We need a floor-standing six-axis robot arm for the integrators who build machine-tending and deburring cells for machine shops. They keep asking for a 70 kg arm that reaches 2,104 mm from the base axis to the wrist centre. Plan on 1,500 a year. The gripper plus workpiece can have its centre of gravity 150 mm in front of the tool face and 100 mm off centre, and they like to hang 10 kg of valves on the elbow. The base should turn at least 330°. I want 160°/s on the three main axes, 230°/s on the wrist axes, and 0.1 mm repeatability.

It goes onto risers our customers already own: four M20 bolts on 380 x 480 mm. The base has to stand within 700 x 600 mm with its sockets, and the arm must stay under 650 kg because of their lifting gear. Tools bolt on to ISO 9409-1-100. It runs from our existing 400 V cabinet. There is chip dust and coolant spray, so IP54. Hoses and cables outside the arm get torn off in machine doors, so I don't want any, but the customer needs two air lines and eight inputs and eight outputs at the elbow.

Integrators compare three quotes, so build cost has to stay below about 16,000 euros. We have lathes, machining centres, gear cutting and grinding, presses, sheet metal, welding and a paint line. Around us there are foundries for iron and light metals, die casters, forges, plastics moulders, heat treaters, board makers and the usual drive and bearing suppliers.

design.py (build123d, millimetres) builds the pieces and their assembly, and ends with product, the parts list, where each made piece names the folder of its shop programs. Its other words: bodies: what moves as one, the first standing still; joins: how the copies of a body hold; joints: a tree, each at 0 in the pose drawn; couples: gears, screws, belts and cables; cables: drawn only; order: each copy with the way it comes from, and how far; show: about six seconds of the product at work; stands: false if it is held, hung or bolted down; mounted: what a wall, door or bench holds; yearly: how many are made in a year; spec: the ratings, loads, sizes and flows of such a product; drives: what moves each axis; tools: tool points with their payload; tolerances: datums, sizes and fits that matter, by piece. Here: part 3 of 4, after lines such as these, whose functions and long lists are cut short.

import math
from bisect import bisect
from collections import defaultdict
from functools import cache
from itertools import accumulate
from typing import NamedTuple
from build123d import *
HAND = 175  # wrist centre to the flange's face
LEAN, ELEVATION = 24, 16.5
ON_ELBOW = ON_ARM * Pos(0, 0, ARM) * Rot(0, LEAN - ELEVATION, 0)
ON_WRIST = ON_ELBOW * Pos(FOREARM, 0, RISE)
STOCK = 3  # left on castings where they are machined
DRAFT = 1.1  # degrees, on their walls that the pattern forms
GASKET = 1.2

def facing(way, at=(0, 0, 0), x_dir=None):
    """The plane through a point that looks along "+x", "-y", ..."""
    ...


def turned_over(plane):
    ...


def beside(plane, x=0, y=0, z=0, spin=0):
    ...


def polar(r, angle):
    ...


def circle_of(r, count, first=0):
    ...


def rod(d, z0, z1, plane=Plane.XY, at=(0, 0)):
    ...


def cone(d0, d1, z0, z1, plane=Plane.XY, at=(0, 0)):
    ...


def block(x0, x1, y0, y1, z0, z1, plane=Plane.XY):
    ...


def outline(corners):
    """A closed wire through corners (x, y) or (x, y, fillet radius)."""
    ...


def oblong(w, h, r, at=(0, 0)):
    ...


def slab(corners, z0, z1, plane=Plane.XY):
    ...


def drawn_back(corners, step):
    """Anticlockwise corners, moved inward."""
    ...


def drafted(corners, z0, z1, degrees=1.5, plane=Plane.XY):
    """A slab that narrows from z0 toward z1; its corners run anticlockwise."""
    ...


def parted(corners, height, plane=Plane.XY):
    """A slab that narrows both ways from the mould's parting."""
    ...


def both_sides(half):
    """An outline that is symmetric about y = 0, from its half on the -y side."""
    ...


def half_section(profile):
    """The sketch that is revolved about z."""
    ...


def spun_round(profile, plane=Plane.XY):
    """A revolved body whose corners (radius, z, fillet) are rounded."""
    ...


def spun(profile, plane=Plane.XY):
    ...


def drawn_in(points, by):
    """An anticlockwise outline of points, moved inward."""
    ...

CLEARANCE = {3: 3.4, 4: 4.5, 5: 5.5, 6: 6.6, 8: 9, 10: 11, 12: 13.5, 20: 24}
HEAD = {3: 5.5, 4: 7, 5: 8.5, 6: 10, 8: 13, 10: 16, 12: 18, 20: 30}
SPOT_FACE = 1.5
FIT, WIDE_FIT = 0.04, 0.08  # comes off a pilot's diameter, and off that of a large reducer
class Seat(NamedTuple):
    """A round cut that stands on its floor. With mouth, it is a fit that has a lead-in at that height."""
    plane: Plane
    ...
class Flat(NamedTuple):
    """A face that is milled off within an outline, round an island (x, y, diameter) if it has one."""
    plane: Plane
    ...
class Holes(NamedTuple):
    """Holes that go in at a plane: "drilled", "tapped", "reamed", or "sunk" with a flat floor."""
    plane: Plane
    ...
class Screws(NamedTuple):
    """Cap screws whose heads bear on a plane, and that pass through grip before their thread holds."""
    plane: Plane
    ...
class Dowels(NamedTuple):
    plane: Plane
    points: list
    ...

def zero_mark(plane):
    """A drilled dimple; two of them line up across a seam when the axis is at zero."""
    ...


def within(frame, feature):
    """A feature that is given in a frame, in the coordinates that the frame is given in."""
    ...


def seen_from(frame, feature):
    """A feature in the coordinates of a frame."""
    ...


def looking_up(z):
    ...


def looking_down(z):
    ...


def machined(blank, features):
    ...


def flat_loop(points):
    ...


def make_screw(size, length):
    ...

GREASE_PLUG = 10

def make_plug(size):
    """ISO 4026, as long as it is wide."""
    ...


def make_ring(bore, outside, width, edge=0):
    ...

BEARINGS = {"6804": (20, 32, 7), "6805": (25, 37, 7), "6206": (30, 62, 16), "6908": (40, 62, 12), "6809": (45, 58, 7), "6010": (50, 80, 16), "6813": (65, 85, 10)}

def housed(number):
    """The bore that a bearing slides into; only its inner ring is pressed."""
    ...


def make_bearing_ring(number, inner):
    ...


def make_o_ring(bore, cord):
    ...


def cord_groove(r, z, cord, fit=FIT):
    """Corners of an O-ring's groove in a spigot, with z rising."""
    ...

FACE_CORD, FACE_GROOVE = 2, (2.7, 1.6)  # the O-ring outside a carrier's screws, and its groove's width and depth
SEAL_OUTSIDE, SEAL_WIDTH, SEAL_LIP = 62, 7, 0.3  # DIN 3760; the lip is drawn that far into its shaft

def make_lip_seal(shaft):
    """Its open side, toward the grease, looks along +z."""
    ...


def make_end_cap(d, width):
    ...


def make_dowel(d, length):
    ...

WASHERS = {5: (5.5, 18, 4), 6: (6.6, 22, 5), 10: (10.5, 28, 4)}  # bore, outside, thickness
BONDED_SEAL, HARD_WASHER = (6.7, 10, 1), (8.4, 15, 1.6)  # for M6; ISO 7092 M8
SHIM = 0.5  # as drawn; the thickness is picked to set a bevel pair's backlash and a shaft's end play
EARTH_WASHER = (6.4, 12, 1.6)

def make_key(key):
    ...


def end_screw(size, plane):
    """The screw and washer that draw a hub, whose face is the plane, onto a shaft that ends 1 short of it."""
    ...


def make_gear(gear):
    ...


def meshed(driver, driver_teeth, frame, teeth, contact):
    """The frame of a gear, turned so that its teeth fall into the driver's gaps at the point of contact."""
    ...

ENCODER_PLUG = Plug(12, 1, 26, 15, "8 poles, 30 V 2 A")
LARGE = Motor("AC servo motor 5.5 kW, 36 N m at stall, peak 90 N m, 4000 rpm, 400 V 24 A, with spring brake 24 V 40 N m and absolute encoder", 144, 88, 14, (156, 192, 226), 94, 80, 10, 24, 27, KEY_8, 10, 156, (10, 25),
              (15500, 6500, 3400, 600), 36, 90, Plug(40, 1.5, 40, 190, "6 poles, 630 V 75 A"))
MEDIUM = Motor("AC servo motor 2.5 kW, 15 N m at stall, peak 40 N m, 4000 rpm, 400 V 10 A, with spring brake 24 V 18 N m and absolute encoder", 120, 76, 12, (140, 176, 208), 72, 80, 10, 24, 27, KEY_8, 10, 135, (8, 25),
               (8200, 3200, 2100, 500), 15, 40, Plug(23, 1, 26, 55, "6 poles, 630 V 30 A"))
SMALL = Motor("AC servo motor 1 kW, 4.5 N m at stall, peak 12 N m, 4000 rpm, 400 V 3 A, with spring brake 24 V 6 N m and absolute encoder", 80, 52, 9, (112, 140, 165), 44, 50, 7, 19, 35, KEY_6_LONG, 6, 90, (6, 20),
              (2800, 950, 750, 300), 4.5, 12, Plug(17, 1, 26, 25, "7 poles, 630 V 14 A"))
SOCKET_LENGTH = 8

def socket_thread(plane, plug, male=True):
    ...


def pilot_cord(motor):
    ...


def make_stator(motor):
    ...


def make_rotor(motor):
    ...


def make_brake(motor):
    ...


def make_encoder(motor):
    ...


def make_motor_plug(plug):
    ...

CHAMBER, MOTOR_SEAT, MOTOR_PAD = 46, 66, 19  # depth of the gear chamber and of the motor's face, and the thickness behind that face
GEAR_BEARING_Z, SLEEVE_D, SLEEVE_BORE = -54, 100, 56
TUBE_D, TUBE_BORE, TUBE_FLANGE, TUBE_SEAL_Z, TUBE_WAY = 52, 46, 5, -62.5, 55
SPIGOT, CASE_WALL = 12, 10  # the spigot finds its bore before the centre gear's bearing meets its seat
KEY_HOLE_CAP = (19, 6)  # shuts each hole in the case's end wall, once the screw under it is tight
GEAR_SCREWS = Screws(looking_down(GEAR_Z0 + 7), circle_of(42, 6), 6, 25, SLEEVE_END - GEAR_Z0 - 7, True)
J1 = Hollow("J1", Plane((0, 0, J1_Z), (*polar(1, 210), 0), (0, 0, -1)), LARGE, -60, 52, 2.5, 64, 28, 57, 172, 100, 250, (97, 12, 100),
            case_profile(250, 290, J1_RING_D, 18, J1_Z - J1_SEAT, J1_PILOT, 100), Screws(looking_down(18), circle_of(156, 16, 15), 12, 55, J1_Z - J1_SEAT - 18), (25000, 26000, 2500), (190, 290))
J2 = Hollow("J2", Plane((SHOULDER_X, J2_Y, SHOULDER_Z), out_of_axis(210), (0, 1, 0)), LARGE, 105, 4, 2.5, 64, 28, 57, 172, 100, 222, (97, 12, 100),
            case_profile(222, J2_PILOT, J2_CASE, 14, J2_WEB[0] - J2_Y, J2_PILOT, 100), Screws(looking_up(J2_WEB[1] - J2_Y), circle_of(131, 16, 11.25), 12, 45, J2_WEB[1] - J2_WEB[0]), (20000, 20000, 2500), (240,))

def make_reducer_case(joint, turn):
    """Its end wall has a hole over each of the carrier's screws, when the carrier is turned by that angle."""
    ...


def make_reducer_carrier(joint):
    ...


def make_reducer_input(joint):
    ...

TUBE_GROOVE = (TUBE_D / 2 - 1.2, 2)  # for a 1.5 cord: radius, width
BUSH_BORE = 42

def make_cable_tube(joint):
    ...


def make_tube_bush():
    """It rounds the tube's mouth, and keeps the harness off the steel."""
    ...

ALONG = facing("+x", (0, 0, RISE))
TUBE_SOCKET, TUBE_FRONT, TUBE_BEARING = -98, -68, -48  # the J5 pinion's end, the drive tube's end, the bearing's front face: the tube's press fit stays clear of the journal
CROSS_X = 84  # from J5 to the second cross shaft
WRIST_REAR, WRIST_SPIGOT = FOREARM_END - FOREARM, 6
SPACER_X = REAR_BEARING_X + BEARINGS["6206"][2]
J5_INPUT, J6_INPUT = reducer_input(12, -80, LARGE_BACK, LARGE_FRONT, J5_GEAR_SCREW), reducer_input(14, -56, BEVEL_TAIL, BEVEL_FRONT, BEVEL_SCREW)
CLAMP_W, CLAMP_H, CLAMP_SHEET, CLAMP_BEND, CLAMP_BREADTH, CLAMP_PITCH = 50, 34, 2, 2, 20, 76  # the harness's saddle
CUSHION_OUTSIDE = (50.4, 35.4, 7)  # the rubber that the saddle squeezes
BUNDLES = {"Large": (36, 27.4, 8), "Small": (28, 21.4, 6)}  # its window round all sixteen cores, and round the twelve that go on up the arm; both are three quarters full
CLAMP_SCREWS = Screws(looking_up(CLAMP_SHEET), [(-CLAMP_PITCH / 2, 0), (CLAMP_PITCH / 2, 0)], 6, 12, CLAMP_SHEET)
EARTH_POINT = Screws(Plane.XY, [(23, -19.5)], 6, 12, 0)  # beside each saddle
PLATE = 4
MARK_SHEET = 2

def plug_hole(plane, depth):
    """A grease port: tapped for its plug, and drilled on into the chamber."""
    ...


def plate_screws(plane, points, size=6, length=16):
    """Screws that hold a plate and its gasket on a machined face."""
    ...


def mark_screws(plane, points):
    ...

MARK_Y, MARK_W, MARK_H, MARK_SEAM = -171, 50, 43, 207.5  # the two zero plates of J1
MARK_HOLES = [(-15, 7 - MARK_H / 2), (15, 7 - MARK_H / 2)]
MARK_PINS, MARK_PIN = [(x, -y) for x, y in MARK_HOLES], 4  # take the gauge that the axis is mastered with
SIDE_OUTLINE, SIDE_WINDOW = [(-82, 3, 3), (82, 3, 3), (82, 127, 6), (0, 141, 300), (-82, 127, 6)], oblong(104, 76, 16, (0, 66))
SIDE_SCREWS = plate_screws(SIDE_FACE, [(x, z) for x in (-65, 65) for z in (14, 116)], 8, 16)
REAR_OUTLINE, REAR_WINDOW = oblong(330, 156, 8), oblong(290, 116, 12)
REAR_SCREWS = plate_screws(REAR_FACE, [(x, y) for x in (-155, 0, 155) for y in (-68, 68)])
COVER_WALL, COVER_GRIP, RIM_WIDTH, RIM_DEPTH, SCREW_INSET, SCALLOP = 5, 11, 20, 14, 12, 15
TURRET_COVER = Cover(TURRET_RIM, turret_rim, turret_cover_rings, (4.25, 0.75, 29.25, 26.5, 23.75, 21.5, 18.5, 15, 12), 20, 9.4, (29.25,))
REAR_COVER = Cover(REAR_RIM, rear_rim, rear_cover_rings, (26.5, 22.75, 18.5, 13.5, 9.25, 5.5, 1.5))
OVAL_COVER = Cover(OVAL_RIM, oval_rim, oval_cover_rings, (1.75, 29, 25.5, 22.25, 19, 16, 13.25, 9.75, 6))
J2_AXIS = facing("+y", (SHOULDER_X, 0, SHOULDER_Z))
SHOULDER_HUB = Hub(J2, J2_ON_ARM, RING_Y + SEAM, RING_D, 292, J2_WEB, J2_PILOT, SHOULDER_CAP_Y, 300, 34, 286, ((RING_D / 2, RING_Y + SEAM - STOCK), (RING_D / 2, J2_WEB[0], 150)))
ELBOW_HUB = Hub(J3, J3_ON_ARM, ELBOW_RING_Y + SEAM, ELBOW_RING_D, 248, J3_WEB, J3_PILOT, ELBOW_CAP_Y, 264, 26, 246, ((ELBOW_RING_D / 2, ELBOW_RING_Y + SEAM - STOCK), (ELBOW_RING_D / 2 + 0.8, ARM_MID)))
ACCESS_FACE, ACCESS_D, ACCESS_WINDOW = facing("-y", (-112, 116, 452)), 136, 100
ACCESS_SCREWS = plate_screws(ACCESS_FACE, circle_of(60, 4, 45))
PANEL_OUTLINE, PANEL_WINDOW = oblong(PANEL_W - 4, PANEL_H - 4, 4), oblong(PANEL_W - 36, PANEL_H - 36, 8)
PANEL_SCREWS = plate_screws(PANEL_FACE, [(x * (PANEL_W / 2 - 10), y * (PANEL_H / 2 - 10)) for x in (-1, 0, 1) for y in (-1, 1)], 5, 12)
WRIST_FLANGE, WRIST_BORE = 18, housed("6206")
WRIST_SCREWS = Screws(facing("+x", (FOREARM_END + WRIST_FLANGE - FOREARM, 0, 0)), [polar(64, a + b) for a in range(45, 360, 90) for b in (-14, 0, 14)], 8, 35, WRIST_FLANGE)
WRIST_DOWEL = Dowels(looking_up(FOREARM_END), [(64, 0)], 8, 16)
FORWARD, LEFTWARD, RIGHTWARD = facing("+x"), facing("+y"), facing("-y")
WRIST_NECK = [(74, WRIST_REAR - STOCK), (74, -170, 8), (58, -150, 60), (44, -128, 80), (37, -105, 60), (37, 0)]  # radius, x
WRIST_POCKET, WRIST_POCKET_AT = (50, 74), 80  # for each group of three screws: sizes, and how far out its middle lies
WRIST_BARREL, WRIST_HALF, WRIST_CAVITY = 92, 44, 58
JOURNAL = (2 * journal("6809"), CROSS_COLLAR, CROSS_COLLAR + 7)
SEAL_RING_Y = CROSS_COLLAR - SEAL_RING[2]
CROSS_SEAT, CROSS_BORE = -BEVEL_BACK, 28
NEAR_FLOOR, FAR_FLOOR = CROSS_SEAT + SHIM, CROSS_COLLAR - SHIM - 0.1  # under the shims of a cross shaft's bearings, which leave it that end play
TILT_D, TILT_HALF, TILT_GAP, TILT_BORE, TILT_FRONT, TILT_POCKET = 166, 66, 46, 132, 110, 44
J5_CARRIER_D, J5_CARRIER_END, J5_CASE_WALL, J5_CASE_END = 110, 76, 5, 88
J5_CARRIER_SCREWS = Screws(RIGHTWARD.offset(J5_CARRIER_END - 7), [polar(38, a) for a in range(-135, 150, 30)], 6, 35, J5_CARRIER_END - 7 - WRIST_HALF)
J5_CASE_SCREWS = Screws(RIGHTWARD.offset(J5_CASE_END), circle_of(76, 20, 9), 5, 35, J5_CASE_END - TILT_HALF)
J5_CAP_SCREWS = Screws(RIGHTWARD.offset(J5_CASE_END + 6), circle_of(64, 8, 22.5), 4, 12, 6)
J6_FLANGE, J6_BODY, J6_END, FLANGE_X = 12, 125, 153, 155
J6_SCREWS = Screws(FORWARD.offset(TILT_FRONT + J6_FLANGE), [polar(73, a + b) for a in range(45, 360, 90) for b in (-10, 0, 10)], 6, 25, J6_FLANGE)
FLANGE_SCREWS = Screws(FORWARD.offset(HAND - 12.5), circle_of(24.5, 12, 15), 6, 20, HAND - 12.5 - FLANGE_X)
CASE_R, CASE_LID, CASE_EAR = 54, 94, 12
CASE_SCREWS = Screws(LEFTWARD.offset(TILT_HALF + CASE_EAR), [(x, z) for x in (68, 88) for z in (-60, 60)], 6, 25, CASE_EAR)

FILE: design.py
LID_FACE = LEFTWARD.offset(CASE_LID + 3)
LID_OUTLINE = oblong(CROSS_X + 2 * CASE_R, 2 * CASE_R, CASE_R, (CROSS_X / 2, 0))
LID_SCREWS = plate_screws(LID_FACE, [(x + CROSS_X * (x > 0), y) for x, y in circle_of(CASE_R - 4.5, 8, 22.5)] + [(CROSS_X / 2, side * (CASE_R - 4.5)) for side in (-1, 1)], 4, 12)
CROSS_AXIS = beside(LEFTWARD, CROSS_X)
CASE_BOSS_D, CASE_SEAL_Y = 72, TILT_HALF - SEAL_WIDTH
# The dowels, and the zero marks of J5 and J6
J5_CARRIER_DOWELS, J5_CASE_DOWEL = Dowels(RIGHTWARD.offset(WRIST_HALF), [polar(38, a) for a in (165, 195)], 8, 16), Dowels(RIGHTWARD.offset(TILT_HALF), [(76, 0)], 6, 12)
J6_CASE_DOWEL, FLANGE_DOWELS = Dowels(FORWARD.offset(TILT_FRONT), [(-55, 0)], 6, 12), Dowels(looking_down(FLANGE_X), [polar(39, a) for a in (15, 165)], 8, 16)
CASE_DOWELS = Dowels(LEFTWARD.offset(TILT_HALF), [(78, -60), (78, 60)], 6, 20)  # drilled and reamed through both on the built wrist, once the bearing has centred the gear case on J5
CASE_DOWEL_HOLES = Holes(CASE_SCREWS.plane, CASE_DOWELS.points, CASE_DOWELS.d, CASE_EAR + 2, "reamed", 3)  # until then the case has them 0.2 under size, to guide the drill, and the tilt housing has none
CASE_FLOAT = 0.2  # the case's spigot is relieved so far toward J5 and away from it: it only clocks the case, and leaves the centring to the bearing
J5_MARKS = [zero_mark(facing("-y", (-TILT_D / 2 - 6, -WRIST_NECK[-1][0], 0))), zero_mark(facing("-x", (-TILT_D / 2, -TILT_GAP - 5, 0)))]
J6_MARKS = [zero_mark(facing("-y", (0, -J6_BODY / 2, z))) for z in (J6_END - 4, FLANGE_X + 4)]


def wrist_pockets():
    return [beside(WRIST_SCREWS.plane, *polar(WRIST_POCKET_AT, angle), spin=angle) for angle in range(45, 360, 90)]


@cache
def wrist_body_casting():
    r = WRIST_BARREL / 2
    with BuildPart() as wrist:
        add(spun_round([(0, WRIST_REAR - STOCK), *WRIST_NECK, (0, 0)], FORWARD))
        add([slab(oblong(WRIST_POCKET[0] + 2, WRIST_POCKET[1] + 2, WRIST_POCKET[0] / 2 + 1), SPOT_FACE, 50, pocket) for pocket in wrist_pockets()], mode=Mode.SUBTRACT)
        shoulder = SEAL_RING_Y + SPOT_FACE
        add(spun_round([(0, -WRIST_HALF - STOCK), (r, -WRIST_HALF - STOCK), (r, WRIST_HALF - 2, 12), (30, WRIST_HALF, 3), (29, shoulder, 1), (JOURNAL[0] / 2 + STOCK, shoulder), (JOURNAL[0] / 2 + STOCK, JOURNAL[2] + STOCK), (0, JOURNAL[2] + STOCK)], LEFTWARD))
        rough, clear = WRIST_BORE / 2 - STOCK / 2, WRIST_BORE / 2 + 0.5
        add(spun_round([(0, WRIST_REAR - 9), (rough, WRIST_REAR - 9), (rough, WRIST_REAR + 22), (clear, WRIST_REAR + 22), (clear, TUBE_BEARING - 14), (rough, TUBE_BEARING - 14),
                        (rough, TUBE_BEARING - STOCK), (WRIST_CAVITY / 2, TUBE_BEARING - STOCK), (WRIST_CAVITY / 2, -18.5), (0, -18.5)], FORWARD), mode=Mode.SUBTRACT)
        add([rod(WRIST_CAVITY - 2 * STOCK, -60, CROSS_SEAT - 7 - STOCK, LEFTWARD), rod(CROSS_BORE - 2 * STOCK, 0, 90, LEFTWARD)], mode=Mode.SUBTRACT)
    return wrist.part


BACKWARD = turned_over(FORWARD)
WRIST_COLLARS = [Flat(pocket, oblong(*WRIST_POCKET, WRIST_POCKET[0] / 2), 6) for pocket in wrist_pockets()]  # under the screws' heads
WRIST_DOWEL_HOLE = Holes(BACKWARD.offset(-WRIST_REAR), WRIST_DOWEL.points, WRIST_DOWEL.d + 0.1, WRIST_DOWEL.length / 2 + 1)
WRIST_RING, WRIST_RING_DEPTH = (65, 2), 1.6  # the O-ring against the forearm's end
WRIST_PORT = Holes(facing("+z", (0, -10, WRIST_BARREL / 2 - 0.5)), [(0, 0)], GREASE_PLUG, 21, "tapped", 2)
WRIST_BODY_CUTS = [Seat(BACKWARD.offset(-WRIST_REAR), 156, STOCK + 1), Seat(BACKWARD.offset(-WRIST_REAR - WRIST_RING_DEPTH), WRIST_RING[0] + 2 * WRIST_RING[1], WRIST_RING_DEPTH + 1),
                   Seat(BACKWARD.offset(-TUBE_BEARING), WRIST_BORE, TUBE_BEARING - WRIST_REAR + 1, TUBE_BEARING - WRIST_REAR - WRIST_RING_DEPTH), WRIST_PORT,
                   WRIST_SCREWS.through(WRIST_FLANGE + STOCK)._replace(above=3), *WRIST_COLLARS, WRIST_DOWEL_HOLE, J5_MARKS[0],
                   Seat(RIGHTWARD.offset(WRIST_HALF), WRIST_BARREL + 6, STOCK + 1), Seat(RIGHTWARD.offset(7 - CROSS_SEAT), WRIST_CAVITY, WRIST_HALF + CROSS_SEAT - 6, WRIST_HALF + CROSS_SEAT - 7),
                   Seat(RIGHTWARD.offset(-NEAR_FLOOR), housed("6804"), NEAR_FLOOR - CROSS_SEAT + 8, NEAR_FLOOR - CROSS_SEAT + 7), J5_CARRIER_SCREWS.tapped(), J5_CARRIER_DOWELS.reamed(),
                   Seat(LEFTWARD.offset(JOURNAL[2]), 56, STOCK + 1), Flat(LEFTWARD.offset(SEAL_RING_Y), oblong(64, 64, 32), JOURNAL[2] - SEAL_RING_Y + 1, (0, 0, JOURNAL[0])),
                   Seat(LEFTWARD.offset(FAR_FLOOR), housed("6804"), JOURNAL[2] - FAR_FLOOR + 1, JOURNAL[2] - FAR_FLOOR), Seat(LEFTWARD.offset(CROSS_SEAT - 1), CROSS_BORE, JOURNAL[1] - CROSS_SEAT + 2)]


def make_wrist_body():
    return machined(wrist_body_casting(), WRIST_BODY_CUTS)


@cache
def tilt_casting():
    half, front = TILT_HALF, TILT_FRONT + STOCK
    with BuildPart() as housing:
        add([rod(TILT_D, TILT_GAP, half + STOCK, RIGHTWARD), slab([(50, -half), (front, -half), (front, half), (50, half)], TILT_GAP, half + STOCK, RIGHTWARD)])
        add(slab([(56, -half, 8), (front, -half), (front, half), (56, half, 8), (48, 0, 60)], TILT_GAP, half + STOCK, LEFTWARD))
        add([drafted(oblong(400, 2 * TILT_GAP, 0), 0, end, -DRAFT) for end in (-TILT_D, TILT_D)], mode=Mode.SUBTRACT)
        add(slab([(55.7, 0), (56, -12.7, 4), (93, -half, 4), (front, -half), (front, half), (93, half, 4), (56, 12.7, 4)], -half - STOCK, half + STOCK, LEFTWARD))
        add(parted(oblong(2 * front, 2 * (half + STOCK), 0), TILT_D), mode=Mode.INTERSECT)
        add([rod(TILT_BORE - 2 * STOCK, TILT_GAP - 1, half + 9, RIGHTWARD), rod(TILT_POCKET - 2 * STOCK, -7, half + 9, CROSS_AXIS)], mode=Mode.SUBTRACT)
    return housing.part


TILT_PORTS = [facing("+z", (101, 0, TILT_HALF)), facing("-z", (101, 0, -TILT_HALF))]
TILT_CUTS = [Flat(RIGHTWARD.offset(TILT_HALF), oblong(210, 176, 10, (15, 0))), Seat(RIGHTWARD.offset(TILT_GAP), TILT_BORE, TILT_HALF - TILT_GAP + 1, TILT_HALF - TILT_GAP), J5_CASE_SCREWS.tapped(),
             Flat(LEFTWARD.offset(TILT_HALF), oblong(90, 144, 4, (76, 0))), Seat(CROSS_AXIS.offset(-10), TILT_POCKET, TILT_HALF + 11, TILT_HALF + 10), CASE_SCREWS.tapped(),
             Flat(FORWARD.offset(TILT_FRONT), oblong(150, 150, 4)), Seat(FORWARD.offset(90), TILT_POCKET, TILT_FRONT - 89, TILT_FRONT - 90), J6_SCREWS.tapped(14.5),
             *[hole for port in TILT_PORTS for hole in plug_hole(port, 48)], J5_CASE_DOWEL.reamed(), J6_CASE_DOWEL.reamed(), J5_MARKS[1]]


def make_tilt_housing():
    return machined(tilt_casting(), [*TILT_CUTS, CASE_DOWELS.reamed()])

@cache
def gear_case_casting():
    face, floor = TILT_HALF, JOURNAL[2]
    with BuildPart() as case:
        add(drafted(drawn_back(LID_OUTLINE, -0.7), face - STOCK, CASE_LID + 3 + STOCK, DRAFT, LEFTWARD))
        add(drafted(oblong(38, 2 * TILT_HALF + 3, 7, (78, 0)), face - STOCK, face + CASE_EAR + SPOT_FACE, DRAFT, LEFTWARD))
        add([cone(TILT_POCKET + 2 * STOCK - 1, TILT_POCKET + 2 * STOCK + 1, CROSS_SEAT - 7 - STOCK, face, CROSS_AXIS), cone(CASE_BOSS_D, CASE_BOSS_D + 2, CASE_SEAL_Y - STOCK, face, LEFTWARD)])
        add([slab(drawn_back(LID_OUTLINE, 8.5), floor + 2, 120, LEFTWARD), rod(46, CASE_SEAL_Y - 9, floor + 3, LEFTWARD), rod(CROSS_BORE - 2 * STOCK, 0, floor + 3, CROSS_AXIS)], mode=Mode.SUBTRACT)
    return case.part


CROSS_UNDER = turned_over(CROSS_AXIS)
CASE_PORTS = [Holes(facing(way, (20, 85, side * CASE_R)), [(0, 0)], GREASE_PLUG, 12, "tapped") for way, side in (("+z", 1), ("-z", -1))]
GEAR_CASE_CUTS = [Flat(LID_FACE, drawn_back(LID_OUTLINE, -4)), Flat(LEFTWARD.offset(JOURNAL[2]), drawn_back(LID_OUTLINE, 9), 3), Seat(LEFTWARD.offset(JOURNAL[1]), housed("6809"), 8, 7), Seat(LEFTWARD.offset(TILT_HALF - 1), 54, 4),
                  Seat(CROSS_AXIS.offset(FAR_FLOOR), housed("6804"), JOURNAL[2] - FAR_FLOOR + 1, JOURNAL[2] - FAR_FLOOR), Seat(CROSS_AXIS.offset(CROSS_SEAT - 1), CROSS_BORE, JOURNAL[1] - CROSS_SEAT + 2), LID_SCREWS.tapped(),
                  CASE_SCREWS.through(CASE_EAR + STOCK)._replace(above=3), CASE_SCREWS.spot_faced(11), CASE_DOWEL_HOLES.piloted(),
                  Seat(CROSS_UNDER.offset(7 - CROSS_SEAT), TILT_POCKET + 10, STOCK + 1), Seat(CROSS_UNDER.offset(-NEAR_FLOOR), housed("6804"), NEAR_FLOOR - CROSS_SEAT + 8, NEAR_FLOOR - CROSS_SEAT + 7),
                  Seat(RIGHTWARD.offset(-CASE_SEAL_Y), CASE_BOSS_D + 4, STOCK + 1), Seat(RIGHTWARD.offset(-TILT_HALF), SEAL_OUTSIDE, SEAL_WIDTH + 1, SEAL_WIDTH),
                  *[Flat(CROSS_UNDER.offset(-TILT_HALF), oblong(112, 146, 10, (10, 0)), TILT_HALF - CROSS_SEAT + 8, (x, 0, TILT_POCKET - WIDE_FIT)) for x in (-CASE_FLOAT, CASE_FLOAT)], *CASE_PORTS]


GEAR_CASE_GROOVE = Flat(CROSS_AXIS.offset(TILT_HALF - 12), oblong(TILT_POCKET + 2, TILT_POCKET + 2, TILT_POCKET / 2 + 1), 2, (0, 0, TILT_POCKET - 2.4))  # for a 1.5 cord


def make_gear_case():
    return machined(gear_case_casting(), [*GEAR_CASE_CUTS, GEAR_CASE_GROOVE, CASE_DOWEL_HOLES])


J5_RING_Z, J5_CAP_RING_Z, J5_CAP_TOP = WRIST_HALF - 4, J5_CASE_END - 3, 108
J5_CASE_BORE = J5_CARRIER_D + 0.6


def make_j5_carrier():
    r, pilot = J5_CARRIER_D / 2, WRIST_CAVITY / 2 - FIT / 2
    with BuildPart() as carrier:
        revolve(half_section([(16, WRIST_HALF - 8), (pilot, WRIST_HALF - 8, 0.8), *cord_groove(pilot, J5_RING_Z, 1.5), (pilot, WRIST_HALF), (r, WRIST_HALF, 0.5), (r, J5_CARRIER_END, 0.5),
                              (12.2, J5_CARRIER_END), (12.2, WRIST_HALF), (16, WRIST_HALF)]), Axis.Z)
        for holes in (J5_CARRIER_SCREWS.through(), J5_CARRIER_SCREWS.sunk(7)):
            add(seen_from(RIGHTWARD, holes).tools(), mode=Mode.SUBTRACT)
        add(seen_from(RIGHTWARD, J5_CARRIER_DOWELS).slots(), mode=Mode.SUBTRACT)
    return carrier.part


def make_j5_case():
    bore, pilot, r, wall = J5_CASE_BORE / 2, TILT_BORE / 2 - WIDE_FIT / 2, TILT_D / 2, J5_CARRIER_END + 0.3
    with BuildPart() as case:
        revolve(half_section([(bore, TILT_GAP + 2), (pilot, TILT_GAP + 2, 0.8), (pilot, TILT_HALF), (r, TILT_HALF, 0.5), (r, J5_CASE_END, 1), (bore, J5_CASE_END, 0.5),
                              (bore, wall + J5_CASE_WALL), (12.2, wall + J5_CASE_WALL), (12.2, wall), (bore, wall)]), Axis.Z)
        add([rod(HEAD[6] + 1, wall, J5_CASE_END, at=p) for p in J5_CARRIER_SCREWS.points], mode=Mode.SUBTRACT)
        add(seen_from(RIGHTWARD, J5_CASE_SCREWS.through()).tools() + seen_from(RIGHTWARD, J5_CAP_SCREWS.tapped()).tools() + seen_from(RIGHTWARD, J5_CASE_DOWEL).slots(), mode=Mode.SUBTRACT)
    return case.part


J5_CAP_PILOT = J5_CASE_BORE / 2 - FIT / 2
J5_CAP_OUTSIDE = [(J5_CAP_PILOT, J5_CASE_END), (69, J5_CASE_END), (69, J5_CASE_END + 6, 1), (58, J5_CASE_END + 6), (58, J5_CAP_TOP - 5), (55, J5_CAP_TOP - 1.5), (50, J5_CAP_TOP)]
J5_CAP_ROOM, J5_CAP_WELL = (49, J5_CAP_TOP - 13), (22, 3)  # the well keeps its plug under the surface
J5_CAP_HOLES = [seen_from(RIGHTWARD, J5_CAP_SCREWS.through()), Holes(looking_up(J5_CAP_TOP - J5_CAP_WELL[1]), [(0, 0)], GREASE_PLUG, 10, "tapped"), Holes(looking_up(J5_CAP_TOP), [(0, 0)], *J5_CAP_WELL, "sunk")]


def make_j5_cap():
    (room, floor), start = J5_CAP_ROOM, J5_CASE_END - 6
    with BuildPart() as cap:
        revolve(half_section([(0, floor), (room, floor), (room, start), (J5_CAP_PILOT, start, 0.5), *cord_groove(J5_CAP_PILOT, J5_CAP_RING_Z, 1.5), *J5_CAP_OUTSIDE, (0, J5_CAP_TOP)]), Axis.Z)
        for holes in J5_CAP_HOLES:
            add(holes.tools(), mode=Mode.SUBTRACT)
    return cap.part


J6_OUTPUT_D, FLANGE_BORE = 96, 34
J6_RING, J6_RING_DEPTH = (52, 1.5), 1.2  # the O-ring against the tilt housing
J6_PLUG = Plane((*polar(J6_BODY / 2, 158), TILT_FRONT + J6_FLANGE + 9), (0, 0, 1), (*polar(1, 158), 0))
J6_PLUG_HOLE = Holes(J6_PLUG, [(0, 0)], GREASE_PLUG, 9, "tapped")


def make_j6_case():
    face, pilot = TILT_FRONT + J6_FLANGE, TILT_POCKET / 2 - FIT / 2
    with BuildPart() as case:
        add(slab(oblong(2 * TILT_HALF, 2 * TILT_HALF, 8), TILT_FRONT, face))
        revolve(half_section([(0, TILT_FRONT - 3), (pilot, TILT_FRONT - 3, 0.5), (pilot, face), (J6_BODY / 2, face), (J6_BODY / 2, J6_END, 1), (0, J6_END)]), Axis.Z)
        add([rod(26, 0, face), rod(J6_OUTPUT_D + 0.6, face - 0.3, J6_END), spun(oblong(2, 2 * J6_RING_DEPTH, 0, (sum(J6_RING) / 2, TILT_FRONT)))], mode=Mode.SUBTRACT)
        add(seen_from(FORWARD, J6_SCREWS.through()).tools() + J6_PLUG_HOLE.tools() + seen_from(FORWARD, J6_CASE_DOWEL).slots() + J6_MARKS[0].tools(), mode=Mode.SUBTRACT)
    return case.part


def make_j6_output():
    start, r, pilot, room = TILT_FRONT + J6_FLANGE, J6_OUTPUT_D / 2, FLANGE_BORE / 2 - FIT / 2, CROSS_X - J6_INPUT.profile[0][1] + 0.3
    with BuildPart() as output:
        revolve(half_section([(14.2, start), (r, start), (r, FLANGE_X), (pilot, FLANGE_X), (pilot, FLANGE_X + 6, 0.8), (0, FLANGE_X + 6), (0, room), (14.2, room)]), Axis.Z)
        add(seen_from(FORWARD, FLANGE_SCREWS.tapped()).tools() + FLANGE_DOWELS.slots(), mode=Mode.SUBTRACT)
    return output.part


# ISO 9409-1-100: pilots 125 and 63, M8 and two 8 mm dowels on a 100 mm circle.
FLANGE_RECESS, FLANGE_PILOT_DEPTH, FLANGE_CIRCLE = 63, 6, 100
FLANGE_PROFILE = [(FLANGE_BORE / 2, FLANGE_X, 0.8), (J6_BODY / 2, FLANGE_X, 0.8), (J6_BODY / 2, HAND, 0.8), (FLANGE_RECESS / 2, HAND, 1), (FLANGE_RECESS / 2, HAND - FLANGE_PILOT_DEPTH), (FLANGE_BORE / 2, HAND - FLANGE_PILOT_DEPTH, 0.8)]
FLANGE_HOLES = [Holes(looking_up(HAND), [polar(FLANGE_CIRCLE / 2, a) for a in range(0, 360, 30) if a % 180 != 90], 8, HAND - FLANGE_X, "tapped"),
                Holes(looking_up(HAND), circle_of(FLANGE_CIRCLE / 2, 2, 90), 8, 15, "reamed"),
                seen_from(FORWARD, FLANGE_SCREWS.through()), seen_from(FORWARD, FLANGE_SCREWS.sunk(6.5))]


def make_tool_flange():
    with BuildPart() as flange:
        revolve(half_section(FLANGE_PROFILE), Axis.Z)
        for holes in [*FLANGE_HOLES, FLANGE_DOWELS.reamed(), J6_MARKS[1]]:
            add(holes.tools(), mode=Mode.SUBTRACT)
    return flange.part


SPACER = (56, WRIST_BORE - 0.1, TUBE_BEARING - BEARINGS["6908"][2] - SPACER_X - 0.15, 0.5)  # between the outer rings of the drive tube's bearings, with end play


def make_spacer():
    return make_ring(*SPACER)


# ---------------------------------------------------------------- plates and gaskets
class Plate(NamedTuple):
    """Flat, with its underside on z = 0. Holes are (x, y, diameter)."""
    corners: list
    thickness: float
    holes: list
    windows: list = []
    tapped: list = []
    tick: tuple = ()


def clearances(screws):
    return [(*p, CLEARANCE[screws.size]) for p in screws.points]


def disc(d):
    return oblong(d, d, d / 2)


ON_PLATE = looking_up(PLATE)
CONNECTORS = [beside(ON_PLATE, -84, y) for y in (27, -27)]  # power and brakes; encoders and signals
CONNECTOR_CUT = (112, 35)
CONNECTOR_SCREWS = Screws(looking_up(4), [(x, y) for x in (-65, 65) for y in (-16, 16)], 4, 8, 4)  # Han 24B, as is the cut-out
BATTERY_BOX, BATTERY_SQUARE, CELL = beside(ON_PLATE, 104, 0), 64, (26.2, 50)
BATTERY_SCREWS = Screws(looking_up(6), circle_of(36 * math.sqrt(2), 4, 45), 4, 10, 6)
AIR_INLETS, AIR_OUTLETS, IO_SOCKET, SPARE_SOCKET = [(2, 14), (2, -14)], [(-28, -29), (28, -29)], (4, 23), (-46, 31)
EARTH_SCREW = Screws(ON_PLATE, [(2, -44)], 6, 12, 0)  # takes the cabinet's earth lead, and under a nut inside, the harness's
BOARD, BOARD_THICKNESS, STANDOFF = (44, 84), 1.6, (4.2, 8)
BOARD_AT, BOARD_PLUGS = (38, 0), 28
BOARD_SCREWS = Screws(looking_up(BOARD_THICKNESS), [(x * (BOARD[0] / 2 - 4.5), y * (BOARD[1] / 2 - 4.5)) for x in (-1, 1) for y in (-1, 1)], 3, 6, BOARD_THICKNESS)
STANDOFFS = [(BOARD_AT[0] + x, BOARD_AT[1] + y) for x, y in BOARD_SCREWS.points]
TICK_WIDTH, TICK_DEPTH = 0.2, 0.3

PLATES = {
    "Side plate": Plate(SIDE_OUTLINE, PLATE, clearances(SIDE_SCREWS)),
    "Connector plate": Plate(REAR_OUTLINE, PLATE, clearances(REAR_SCREWS) + [(*p, 12.5) for p in AIR_INLETS] + [(*p, STANDOFF[0]) for p in STANDOFFS],
                             [oblong(*CONNECTOR_CUT, 2, tuple(c.origin)[:2]) for c in CONNECTORS] + [oblong(BATTERY_SQUARE + 1, BATTERY_SQUARE + 1, 14, tuple(BATTERY_BOX.origin)[:2])],
                             [within(c, CONNECTOR_SCREWS.tapped(PLATE)) for c in CONNECTORS] + [within(BATTERY_BOX, BATTERY_SCREWS.tapped(PLATE)), EARTH_SCREW.tapped(PLATE)]),
    "Access cover": Plate(disc(ACCESS_D), PLATE, clearances(ACCESS_SCREWS)),
    "Service panel": Plate(PANEL_OUTLINE, PLATE, clearances(PANEL_SCREWS) + [(*p, 12.5) for p in AIR_OUTLETS] + [(*IO_SOCKET, 20.5), (*SPARE_SOCKET, 12.5)]),
    "Gear case lid": Plate(LID_OUTLINE, PLATE, clearances(LID_SCREWS)),
    "Zero plate": Plate(oblong(MARK_W, MARK_H, 3), MARK_SHEET, [(*p, CLEARANCE[5]) for p in MARK_HOLES] + [(*p, MARK_PIN) for p in MARK_PINS], tick=(MARK_H / 2 - 12, MARK_H / 2)),
}


def make_plate(plate):
    with BuildPart() as piece:
        with BuildSketch():
            add(Face(outline(plate.corners)))
            for window in plate.windows:
                add(Face(outline(window)), mode=Mode.SUBTRACT)
            for x, y, d in plate.holes:
                with Locations((x, y)):
                    Circle(d / 2, mode=Mode.SUBTRACT)
        extrude(amount=plate.thickness)
        for holes in plate.tapped:
            add([rod(holes.d, 0, plate.thickness, holes.plane.offset(-plate.thickness), p) for p in holes.points], mode=Mode.SUBTRACT)
        if plate.tick:
            add(block(-TICK_WIDTH / 2, TICK_WIDTH / 2, *plate.tick, plate.thickness - TICK_DEPTH, plate.thickness), mode=Mode.SUBTRACT)
    return piece.part


GASKET_FREE = 1.5  # squeezed to GASKET


class Gasket(NamedTuple):
    """Outlines are corners, or with smooth, points on a curve."""
    outer: list
    inner: list
    screws: Screws
    smooth: bool = False

    def wires(self):
        return [flat_loop(line) if self.smooth else outline(line) for line in (self.outer, self.inner)]


def gasket_of(name):
    covers, hubs = {"Turret": TURRET_COVER, "Rear": REAR_COVER, "Oval": OVAL_COVER}, {"Shoulder cap": SHOULDER_HUB, "Elbow cap": ELBOW_HUB}
    if name in covers:
        return Gasket(drawn_in(covers[name].rim(), 1), drawn_in(covers[name].rim(), RIM_WIDTH - 2), covers[name].screws(), True)
    if name in hubs:
        return Gasket(disc(hubs[name].cap_d - 1), disc(hubs[name].cap_d - 34), hubs[name].cap_screws())
    return {"Side": Gasket(SIDE_OUTLINE, SIDE_WINDOW, SIDE_SCREWS), "Connector": Gasket(REAR_OUTLINE, REAR_WINDOW, REAR_SCREWS), "Access": Gasket(disc(ACCESS_D), disc(ACCESS_WINDOW), ACCESS_SCREWS),
            "Panel": Gasket(PANEL_OUTLINE, PANEL_WINDOW, PANEL_SCREWS), "Lid": Gasket(LID_OUTLINE, drawn_back(LID_OUTLINE, 10), LID_SCREWS)}[name]


def make_gasket(name):
    gasket = gasket_of(name)
    with BuildPart() as piece:
        with BuildSketch():
            outer, inner = gasket.wires()
            add(Face(outer))
            add(Face(inner), mode=Mode.SUBTRACT)
            with Locations(*gasket.screws.points):
                Circle(CLEARANCE[gasket.screws.size] / 2, mode=Mode.SUBTRACT)
        extrude(amount=GASKET_FREE, dir=(0, 0, 1))
    return piece.part


CLAMP_LENGTH = CLAMP_PITCH + 16


def make_clamp():
    w, t, r, end = CLAMP_W / 2, CLAMP_SHEET, CLAMP_BEND, CLAMP_LENGTH / 2
    half = [(w, CLAMP_H, r), (w, 0, r + t), (end, 0), (end, t), (w + t, t, r), (w + t, CLAMP_H + t, r + t)]
    with BuildPart() as clamp:
        add(slab(half + [(-c[0], *c[1:]) for c in reversed(half)], -CLAMP_BREADTH / 2, CLAMP_BREADTH / 2, Plane.XZ))
        add(CLAMP_SCREWS.through().tools(), mode=Mode.SUBTRACT)
    return clamp.part


def make_cushion(size):
    with BuildPart() as cushion:
        across = Plane.XZ.shift_origin((0, 0, CLAMP_H / 2))
        add(slab(oblong(*CUSHION_OUTSIDE), -CLAMP_BREADTH / 2, CLAMP_BREADTH / 2, across))
        for side in (-1, 1):  # lips, on both edges of the saddle
            add(slab(oblong(CLAMP_W + 4, CLAMP_H + 2, CUSHION_OUTSIDE[2], (0, 1)), side * CLAMP_BREADTH / 2, side * (CLAMP_BREADTH / 2 + 2), across))
        add(slab(oblong(*BUNDLES[size]), -CLAMP_BREADTH, CLAMP_BREADTH, across), mode=Mode.SUBTRACT)
    return cushion.part


# ---------------------------------------------------------------- sockets, fittings and the encoders' back-up
# The M40 plugs don't pass J1, so the J1 and J2 power leads are drawn down from the turret by their other ends. Each comes finished and tested, with two contact modules on 80 mm tails.
# These pass the tube's bushes one behind the other (37 across their corners, with 13 beside them for the first lead), then snap into the power connector from behind, and unlatch for a change
MODULE_PITCH, MODULE_WIDTH, MODULE_SPAN = 14.6, 27, 34.2  # Han-Modular: thickness, width, and width over the lugs
MODULE_LUG, MODULE_BARB = (8, 5), (0.5, 3)  # width and length; height and length
INSERT_BACK, INSERT_FRONT = -24, 12
BAYS = [MODULE_PITCH * (2.5 - k) for k in range(6)]  # two for J1, two for J2, one for J3, one for the wrist
LEAD_MODULES = {"Phase module": ("2 x 70 A", BAYS[0:4:2]), "Hybrid module": ("1 x 70 A and 4 x 16 A", BAYS[1:4:2])}  # two phases; the third, the brake pair and the earth


def module_body(x=0, play=0):
    wide, long = MODULE_LUG
    return [slab(oblong(MODULE_PITCH + play, MODULE_WIDTH + play, 0, (x, 0)), INSERT_BACK, INSERT_FRONT), slab(oblong(wide + play, MODULE_SPAN + play, 0, (x, 0)), INSERT_BACK, INSERT_BACK + long)]


def make_module():
    half, (high, long) = MODULE_WIDTH / 2, MODULE_BARB
    with BuildPart() as module:
        add(module_body())
        add(slab(both_sides([(INSERT_FRONT, -half - high), (INSERT_FRONT + long, high - half)]), -MODULE_LUG[0] / 2, MODULE_LUG[0] / 2, facing("-x", x_dir=(0, 0, 1))))
    return module.part


def make_connector(open_bays):
    with BuildPart() as connector:
        long, wide = CONNECTOR_CUT
        add([slab(oblong(140, 43, 4), 0, 4), slab(oblong(long + 8, wide + 3, 5), 4, 29), slab(oblong(long - 2, wide - 1, 2), INSERT_BACK, 0)])
        add(slab(oblong(long - 6, wide - 7, 2), INSERT_FRONT, 29), mode=Mode.SUBTRACT)
        add(CONNECTOR_SCREWS.through().tools() + [room for x in open_bays for room in module_body(x, 0.2)], mode=Mode.SUBTRACT)
    return connector.part


BULKHEAD_THREAD = 18
NUTS = {6: (10, 5.2), 12: (18, 6), 20: (30, 10)}  # ISO 4032 M6, ISO 4035 M12 and M20: across flats, height


def make_air_fitting():
    with BuildPart() as fitting:
        revolve(half_section([(3, -BULKHEAD_THREAD), (6, -BULKHEAD_THREAD, 0.5), (6, 30, 0.5), (3, 30)]), Axis.Z)
        with BuildSketch(Plane.XY, looking_up(21)):  # the body's hexagon, and the tube's nut
            RegularPolygon(8.5, 6, major_radius=False)
            Circle(5, mode=Mode.SUBTRACT)
        extrude(amount=7)
    return fitting.part


def make_io_socket():
    with BuildPart() as socket:
        revolve(half_section([(0, -BULKHEAD_THREAD), (10, -BULKHEAD_THREAD, 0.5), (10, 0), (15, 0), (15, 12), (17, 12), (17, 26, 1.5), (0, 26)]), Axis.Z)
    return socket.part


def make_blanking_plug():
    with BuildPart() as plug:
        revolve(half_section([(0, -12), (6, -12, 0.5), (6, 0), (9, 0), (9, 3, 1), (0, 3)]), Axis.Z)
        add(block(-6, 6, -0.8, 0.8, 1.5, 3), mode=Mode.SUBTRACT)
    return plug.part


def make_nut(size):
    with BuildPart() as nut:
        with BuildSketch():
            RegularPolygon(NUTS[size][0] / 2, 6, major_radius=False)
            Circle(size / 2, mode=Mode.SUBTRACT)
        extrude(amount=NUTS[size][1])
    return nut.part


CELL_PLACES = circle_of(15 * math.sqrt(2), 4, 45)


def make_battery_box():
    with BuildPart() as box:
        add([slab(oblong(82, 82, 6), 0, 3), slab(oblong(BATTERY_SQUARE, BATTERY_SQUARE, 16), -CELL[1], 0)])
        add([rod(CELL[0] + 0.6, 3 - CELL[1], 3, at=p) for p in CELL_PLACES] + BATTERY_SCREWS.through().tools(), mode=Mode.SUBTRACT)
    return box.part


def make_battery_lid():
    with BuildPart() as lid:
        add([slab(oblong(82, 82, 6), 3, 6), drafted(oblong(60, 60, 14), 6, 11, 10)])
        add(BATTERY_SCREWS.through().tools(), mode=Mode.SUBTRACT)
    return lid.part


def make_cell():
    with BuildPart() as cell:
        revolve(half_section([(0, 0), (CELL[0] / 2, 0, 0.5), (CELL[0] / 2, CELL[1] - 1.5, 0.5), (3.5, CELL[1] - 1.5), (3.5, CELL[1]), (0, CELL[1])]), Axis.Z)
    return cell.part


def make_board():
    """Fuses the cells' 6 V, rides out bounce at their contacts and shares the supply out to the six encoders. Cells are changed with the cabinet on."""
    with BuildPart() as board:
        with BuildSketch():
            RectangleRounded(*BOARD, 2)
            with Locations(*BOARD_SCREWS.points):
                Circle(1.6, mode=Mode.SUBTRACT)
        extrude(amount=BOARD_THICKNESS)
    return board.part


# ---------------------------------------------------------------- where every copy lies, and the order of assembly
PIECES, SHAPES, PLACES, BODIES = {}, {}, defaultdict(list), defaultdict(list, base=[])
JOINS, JOINTS, COUPLES, DRIVES = [], [], [], []
YELLOW, BLACK, DARK = "#ffd400 paint", "black paint", "blackened steel"
GEAR_STEEL = "case-hardening steel 16MnCr5"


def xyz(v):
    return [round(c, 4) + 0.0 for c in Vector(v)]


def on(frame, plane):
    """A plane that is given in a frame or location, in the product's coordinates."""
    return Plane((frame if isinstance(frame, Location) else frame.location) * plane.location)


def made(name, material, finish, make, *sizes):
    PIECES[name] = {"folder": name.lower().replace(" ", "_"), "material": material, "finish": finish}
    SHAPES[name] = make, sizes
    return name


def bought(name, what, make, *sizes, threads=(), **more):
    PIECES[name] = {"bought": what, **more}
    if threads:
        PIECES[name]["threads"] = [{**thread, "from": xyz(thread["from"]), "to": xyz(thread["to"])} for thread in threads]
    SHAPES[name] = make, sizes
    return name


def put(name, body, plane):
    PLACES[name].append(plane.location)
    BODIES[body].append(f"{name}-{len(PLACES[name])}")
    return BODIES[body][-1]


def step(copies, way, travel, then=None):
    """The way from its place outward: straight, or with a second move."""
    return first(copies) | ({"path": [xyz(Vector(way) * travel), xyz(then)]} if then else {"from": xyz(way), "travel": travel})


def first(copies):
    return {"put": [copies] if isinstance(copies, str) else copies}


def group(name, steps, way, travel, then=None):
    return [{"group": name, "steps": steps}, step("@" + name, way, travel, then)]


def screwed(body, frame, screws, finish=DARK, travel=None, then=None):
    """All are of class 12.9; those that bear on aluminium are tightened as 8.8."""
    lock = ", thread lock" if screws.locked or screws.grip < screws.size else ""  # short ones hold no preload by stretch
    name = bought(f"Screw M{screws.size}x{screws.length}{lock}", f"ISO4762 M{screws.size}x{screws.length}", make_screw, screws.size, screws.length, finish=finish)
    plane = on(frame, screws.plane)
    return step([put(name, body, beside(plane, *p)) for p in screws.points], plane.z_dir, travel or screws.length + 1, then)


def plugged(body, plane, name="Grease plug", size=GREASE_PLUG, travel=14):
    return step(put(bought(f"{name}, thread sealant", f"ISO4026 M{size}x{size}", make_plug, size, finish="zinc steel"), body, plane), plane.z_dir, travel)


def washered(body, frame, screws, name, what, sizes, **more):
    """Screws with a washer under each head; the washers lie on the screws' plane."""
    plane, lifted = on(frame, screws.plane), screws._replace(plane=screws.plane.offset(sizes[2]), grip=screws.grip + sizes[2])
    washers = [put(bought(name, what, make_ring, *sizes, finish="zinc steel", **more), body, beside(plane, *p)) for p in screws.points]
    return step(washers, plane.z_dir, screws.length + 1), lifted


def seal_screwed(body, frame, screws, travel=None):
    """Screws that pass out of a grease chamber."""
    washers, lifted = washered(body, frame, screws, "Bonded seal M6", "bonded seal washer {:g} x {:g} x {:g}, steel with an NBR lip".format(*BONDED_SEAL), BONDED_SEAL, material="steel")
    return [washers, screwed(body, frame, lifted, travel=travel)]


def earthed(body, frame, screw, travel=13):
    """The washer and screw that clamp an earth lead's ring on bare metal."""
    washer, lifted = washered(body, frame, screw, "Earth washer", "ISO7089 M6", EARTH_WASHER)
    return [washer | {"travel": travel}, screwed(body, frame, lifted, "zinc steel", travel)]


def keyed(body, frame, key, shaft, z, then=None):
    size, plane = f"{key.width}x{key.height}x{key.length}", on(frame, key.at(shaft, z))
    return step(put(bought(f"Key {size}", f"parallel key DIN 6885 A {size}", make_key, key, material="steel C45", finish="steel"), body, plane), plane.z_dir, key.sunk + 0.5, then)


def drawn_on(body, frame, screw):
    """The washer and screw on a shaft's end."""
    washer, face = WASHERS[screw.size], on(frame, screw.plane.offset(-WASHERS[screw.size][2]))
    if screw.size == 10:
        name = bought("Washer M10", "washer DIN 6340 M10", make_ring, *washer, material="steel", finish=DARK)
    else:
        name = made(f"Washer M{screw.size}", "alloy steel 42CrMo4", "steel", make_ring, *washer)
    return [step(put(name, body, face), face.z_dir, 70), screwed(body, frame, screw)]


def sealed(body, plane, groove, cord):
    """An O-ring of the next stock size, stretched into a groove of that diameter."""
    size = f"{math.floor(groove)}x{cord:g}"
    return {"put": [put(bought(f"O-ring {size}", f"ORING {size}", make_o_ring, round(groove, 1), cord, material="rubber NBR", finish="black rubber"), body, plane)], "in_place": "opened"}


def face_sealed(body, plane, groove):
    """The O-ring in a carrier's face, which looks against the plane."""
    return sealed(body, plane.offset(FACE_GROOVE[1] / 2), 2 * groove, FACE_CORD)


def bearing(number, plane, inner_body, outer_body, shaft):
    """Its two rings, which stand on the plane; the inner one is pressed onto the shaft."""
    bore, outside, width = BEARINGS[number]
    what = f"sealed ball bearing {number}-2RS C3 {bore} x {outside} x {width}"
    rings = [put(bought(f"Bearing {number} {ring}", what, make_bearing_ring, number, ring == "inner", material="bearing steel 100Cr6", finish="steel"), body, plane) for ring, body in (("inner", inner_body), ("outer", outer_body))]
    pressed((rings[0], shaft))
    return rings


def pressed(*pairs):
    JOINS.extend([a, b, "press"] for a, b in pairs)


def doweled(body, frame, dowels, *links):
    """Dowels that are pressed into those copies."""
    size, plane = f"{dowels.d}x{dowels.length}", on(frame, dowels.plane)
    pins = [put(bought(f"Dowel {size}", f"ISO2338 {size}", make_dowel, dowels.d, dowels.length, finish="steel"), body, beside(plane, *p, -dowels.length / 2)) for p in dowels.points]
    pressed(*[(pin, link) for pin in pins for link in links])
    return step(pins, plane.z_dir, dowels.length + 8)


def lip_sealed(body, plane, shaft, link, way):
    size = f"{shaft}x{SEAL_OUTSIDE}x{SEAL_WIDTH}"
    seal = put(bought(f"Shaft seal {size}", f"radial shaft seal DIN 3760 A {size}, NBR on steel, with garter spring", make_lip_seal, shaft, material="rubber NBR", finish="black rubber", grams=20), body, plane)
    pressed((seal, link))
    return step(seal, way, 70)


def capped(body, planes, sizes, link):
    """Sealing caps, pressed in along their planes."""
    size = "{:g}x{:g}".format(*sizes)
    caps = [put(bought(f"End cap {size}", f"sealing end cap EC {size}, NBR on steel", make_end_cap, *sizes, material="rubber NBR", finish="black rubber", grams=round(sizes[0] ** 2 / 120)), body, plane) for plane in planes]
    pressed(*[(cap, link) for cap in caps])
    return step(caps, -planes[0].z_dir, 20)


def shimmed(body, plane, sizes, way, travel):
    size = "{:g}x{:g}".format(*sizes)
    return step(put(bought(f"Shim {size}", f"shim ring {size}x{SHIM:g}, picked from 0.3 to 0.7", make_ring, *sizes, material="spring steel", finish="steel"), body, plane), way, travel)


def hinge(name, parent, body, plane, limits=None):
    JOINTS.append({"name": name, "type": "hinge", "on": parent, "moves": body, "at": xyz(plane.origin), "axis": xyz(plane.z_dir), **({"range": limits} if limits else {})})


def spins(body, parent, plane, driver, ratio, between, unit=False):
    """A shaft of the drive, and what turns it."""
    hinge(body, parent, body, plane)
    COUPLES.append({"follows": body, "drive": driver, "ratio": ratio, "between": between, **({"unit": True} if unit else {})})


def gasketed(name, body, face):
    return step(put(made(f"{name} gasket", "rubber NBR", "black rubber", make_gasket, name), body, face.offset((GASKET - GASKET_FREE) / 2)), face.z_dir, 12)


def plated(name, body, plane, finish=BLACK, material="mild steel S235"):
    return put(made(name, material, finish, make_plate, PLATES[name]), body, plane)


def shut(name, gasket, body, frame, face, screws, finish=BLACK):
    """A gasket, a plate and its screws."""
    face = on(frame, face)
    return [gasketed(gasket, body, face), step(plated(name, body, face.offset(GASKET), finish), face.z_dir, 20), screwed(body, frame, screws)]


def covered(name, gasket, body, face, screws, make, size, travel):
    seat = face.offset(GASKET)
    return [gasketed(gasket, body, face) | {"travel": travel}, step(put(made(name, "aluminium A356", YELLOW, make, size), body, seat), face.z_dir, travel), screwed(body, seat, screws)]


def marked(body, plane):
    return [step(plated("Zero plate", body, plane, "stainless steel", "stainless steel 304"), plane.z_dir, 10), screwed(body, plane, mark_screws(Plane.XY, MARK_HOLES), "zinc steel")]


def clamped(body, plane, size, travel=36):
    """The harness's grip in a link, and the link's earth."""
    what = "slit NBR cushion for a bundle of {:g} x {:g}".format(*BUNDLES[size])
    cushion = put(bought(f"{size} harness cushion", what, make_cushion, size, material="rubber NBR", finish="black rubber"), body, plane)
    return [*earthed(body, plane, EARTH_POINT, travel), step(cushion, plane.z_dir, travel),
            step(put(made("Harness clamp", "mild steel S235", "zinc steel", make_clamp), body, plane), plane.z_dir, travel), screwed(body, plane, CLAMP_SCREWS, travel=travel)]


def motor_steps(axis, motor, body, seat, turned, gear_name, gear, bearing_z=None):
    """A motor with its pinion, built aside; gives the steps and the copies of stator, rotor and pinion."""
    size, rotor_body, sockets = {LARGE: "Large", MEDIUM: "Medium", SMALL: "Small"}[motor], f"{axis} rotor", motor.sockets()
    threads = [socket_thread(*socket) for socket in sockets]
    on_stator = threads[:motor.square >= 100]
    parts = [("stator", make_stator, body, seat, on_stator, BLACK), ("rotor", make_rotor, rotor_body, turned, end_screw(motor.end_screw, motor.hub_face()).tapped().threads(), "steel"),
             ("brake", make_brake, body, seat, [], BLACK), ("encoder", make_encoder, body, seat, threads[len(on_stator):], "#c0281e plastic")]
    copies = [put(bought(f"{size} motor {part}", motor.name, make, motor, threads=tapped, grams=grams, finish=finish), carrier, plane) for (part, make, carrier, plane, tapped, finish), grams in zip(parts, motor.grams)]
    wheel = put(made(gear_name, GEAR_STEEL, "steel", make_gear, gear), rotor_body, turned)
    cord, slide = pilot_cord(motor), [step(wheel, seat.z_dir, 40)]
    if bearing_z:
        slide = group(gear_name, [first(wheel), step(bearing("6010", seat.offset(bearing_z), rotor_body, body, wheel), -seat.z_dir, bearing_z + 10)], seat.z_dir, 40)
    steps = [first(copies), sealed(body, seat.offset((motor.shoulder - 1) / 2), motor.pilot - 1.6 * cord, cord), keyed(rotor_body, turned, motor.key, motor.shaft, motor.shoulder + motor.shaft_length / 2),
             *slide, *drawn_on(rotor_body, turned, end_screw(motor.end_screw, motor.hub_face()))]
    return steps, (*copies[:2], wheel)


def motor_plugs(motor, body, seat):
    steps = []
    for plane, plug in motor.sockets():
        name = bought(f"{'Encoder' if plug is ENCODER_PLUG else 'Motor'} plug M{plug.d}", f"keyed round plug M{plug.d}, {plug.poles}", make_motor_plug, plug, threads=[socket_thread(Plane.XY, plug, False)], material="zinc", finish="nickel", grams=plug.grams)
        steps.append(step(put(name, body, on(seat, plane)), on(seat, plane).z_dir, SOCKET_LENGTH + 2))
    return steps


def driven(axis, motor, copies, ratio, speed, efficiency=0.8, **more):
    DRIVES.append({"joint": axis, "by": list(copies[:2]), "rated": round(motor.torque * ratio * efficiency), "peak": round(motor.peak * ratio * efficiency), "speed": speed, "brake": True, **more})

def hollow_joint(joint, link, link_frame, link_copy, case_body, case_frame, speed):
    """Gives the steps that prepare the motor's link, that build the reducer, that follow once it sits in that link, and that build and fix the motor."""
    axis, frame, input_body = joint.name, on(link_frame, joint.frame), f"{joint.name} input"
    seat, size = on(frame, joint.motor_frame()), "Large" if joint.motor is LARGE else "Medium"
    turned = meshed(seat, joint.pinion_teeth, frame, joint.gear_teeth, frame.from_local_coords((joint.module * joint.gear_teeth / 2, 0, 0)))
    what = f"hollow cycloidal reducer with main bearings and lip seals, {joint.case[3][0] * 2:g} mm, ratio {joint.ratio}"
    on_case = ([] if joint is J1 else joint.case_screws.tapped().threads()) + joint.tube_screws().tapped(CASE_WALL).threads()
    parts = [("case", (make_reducer_case, joint, case_frame.x_dir.get_signed_angle(frame.x_dir, frame.z_dir)), case_body, case_frame, on_case),
             ("carrier", (make_reducer_carrier, joint), link, frame, []), ("input", (make_reducer_input, joint), input_body, turned, GEAR_SCREWS.tapped().threads())]
    case, carrier, sleeve = [put(bought(f"{axis} reducer {part}", what, *make, threads=tapped, grams=grams, material="steel", finish=DARK), body, plane) for (part, make, body, plane, tapped), grams in zip(parts, joint.grams)]
    gear = put(made(f"{size} centre gear", GEAR_STEEL, "steel", make_gear, joint.gear()), input_body, turned)
    prepare = [lip_sealed(link, frame.offset(TUBE_SEAL_Z), TUBE_D, link_copy, frame.z_dir), doweled(link, frame, joint.carrier_dowel(), link_copy)]
    reducer = [first([case, carrier, sleeve]), face_sealed(link, frame, joint.carrier_groove()), step(gear, -frame.z_dir, 10), screwed(input_body, turned, GEAR_SCREWS),
               step(bearing("6813", frame.offset(GEAR_BEARING_Z), input_body, link, gear), -frame.z_dir, 12)]
    tube = put(made(f"{size} cable tube", "steel C45", "steel", make_cable_tube, joint), case_body, case_frame)
    lined = [first(tube), sealed(case_body, frame.offset(joint.tube_ring()), 2 * TUBE_GROOVE[0], 1.5)]
    for mouth in (turned_over(frame.offset(-MOTOR_SEAT)), frame.offset(joint.length + TUBE_FLANGE)):
        bush = put(bought("Tube bush", f"push-in cable bush {BUSH_BORE} x {TUBE_BORE}", make_tube_bush, material="PA6", finish="white plastic", grams=6), case_body, mouth)
        pressed((bush, tube))
        lined.append(step(bush, mouth.z_dir, 14))
    after = [screwed(link, frame, joint.carrier_screws(), travel=joint.length + 30), capped(case_body, [turned_over(beside(frame, *p, joint.length)) for p in joint.carrier_screws().points], KEY_HOLE_CAP, case),
             *group(f"{axis} tube", lined, frame.z_dir, joint.length + MOTOR_SEAT + 8), screwed(case_body, case_frame, joint.tube_screws()),
             *[plugged(link, turned_over(beside(frame, *p, -MOTOR_SEAT)), travel=90) for p in joint.port_holes().points]]
    motor, copies = motor_steps(axis, joint.motor, link, seat, seat, f"{axis} pinion", joint.pinion(), joint.pinion_bearing())
    spins(input_body, link, frame, axis, joint.ratio, [sleeve, case if joint is J2 else carrier], True)
    spins(f"{axis} rotor", link, seat, input_body, -joint.gear_teeth / joint.pinion_teeth, [copies[2], gear])
    driven(axis, joint.motor, copies, joint.ratio * joint.gear_teeth / joint.pinion_teeth, speed)
    return prepare, reducer, after, motor, [screwed(link, seat, joint.motor.screws(), travel=255, then=LEFT * -300), *motor_plugs(joint.motor, link, seat)]


def bulkhead(name, body, plate, at, size):
    """A fitting that goes through a plate, and its nut."""
    nut = bought(f"Nut M{size}", f"ISO4035 M{size}x{1 if size == 12 else 1.5}", make_nut, size, finish="zinc steel")
    return [step(put(name, body, beside(plate, *at, PLATE)), plate.z_dir, 20), step(put(nut, body, turned_over(beside(plate, *at))), -plate.z_dir, 18)]


def male(d, pitch, length):
    return [{"male": True, "d": d, "pitch": pitch, "from": (0, 0, 0), "to": (0, 0, -length)}]


AIR_FITTING = bought("Air fitting", "bulkhead air coupling M12 x 1 for 6 mm tube, 10 bar", make_air_fitting, threads=male(12, 1, BULKHEAD_THREAD), material="brass", finish="brass", grams=30)
UP, FORE, LEFT = Vector(0, 0, 1), on(ON_ELBOW, FORWARD).z_dir, Vector(0, 1, 0)

hinge("J1", "base", "turret", Plane.XY, [-185, 185])
hinge("J2", "turret", "arm", J2_AXIS, [-90 + LEAN, 135 + LEAN])
# J3's 440 degrees count against the horizon, with J2's travel in them; the controller stops the forearm before it meets turret or base. Here they all lie in one hinge
hinge("J3", "arm", "elbow", on(ON_ELBOW, RIGHTWARD), [-160 + LEAN - ELEVATION, 280 + LEAN - ELEVATION])
hinge("J4", "elbow", "forearm", on(ON_ELBOW, ALONG), [-400, 400])
hinge("J5", "forearm", "hand", on(ON_WRIST, RIGHTWARD), [-125, 125])
hinge("J6", "hand", "flange", on(ON_WRIST, FORWARD), [-400, 400])
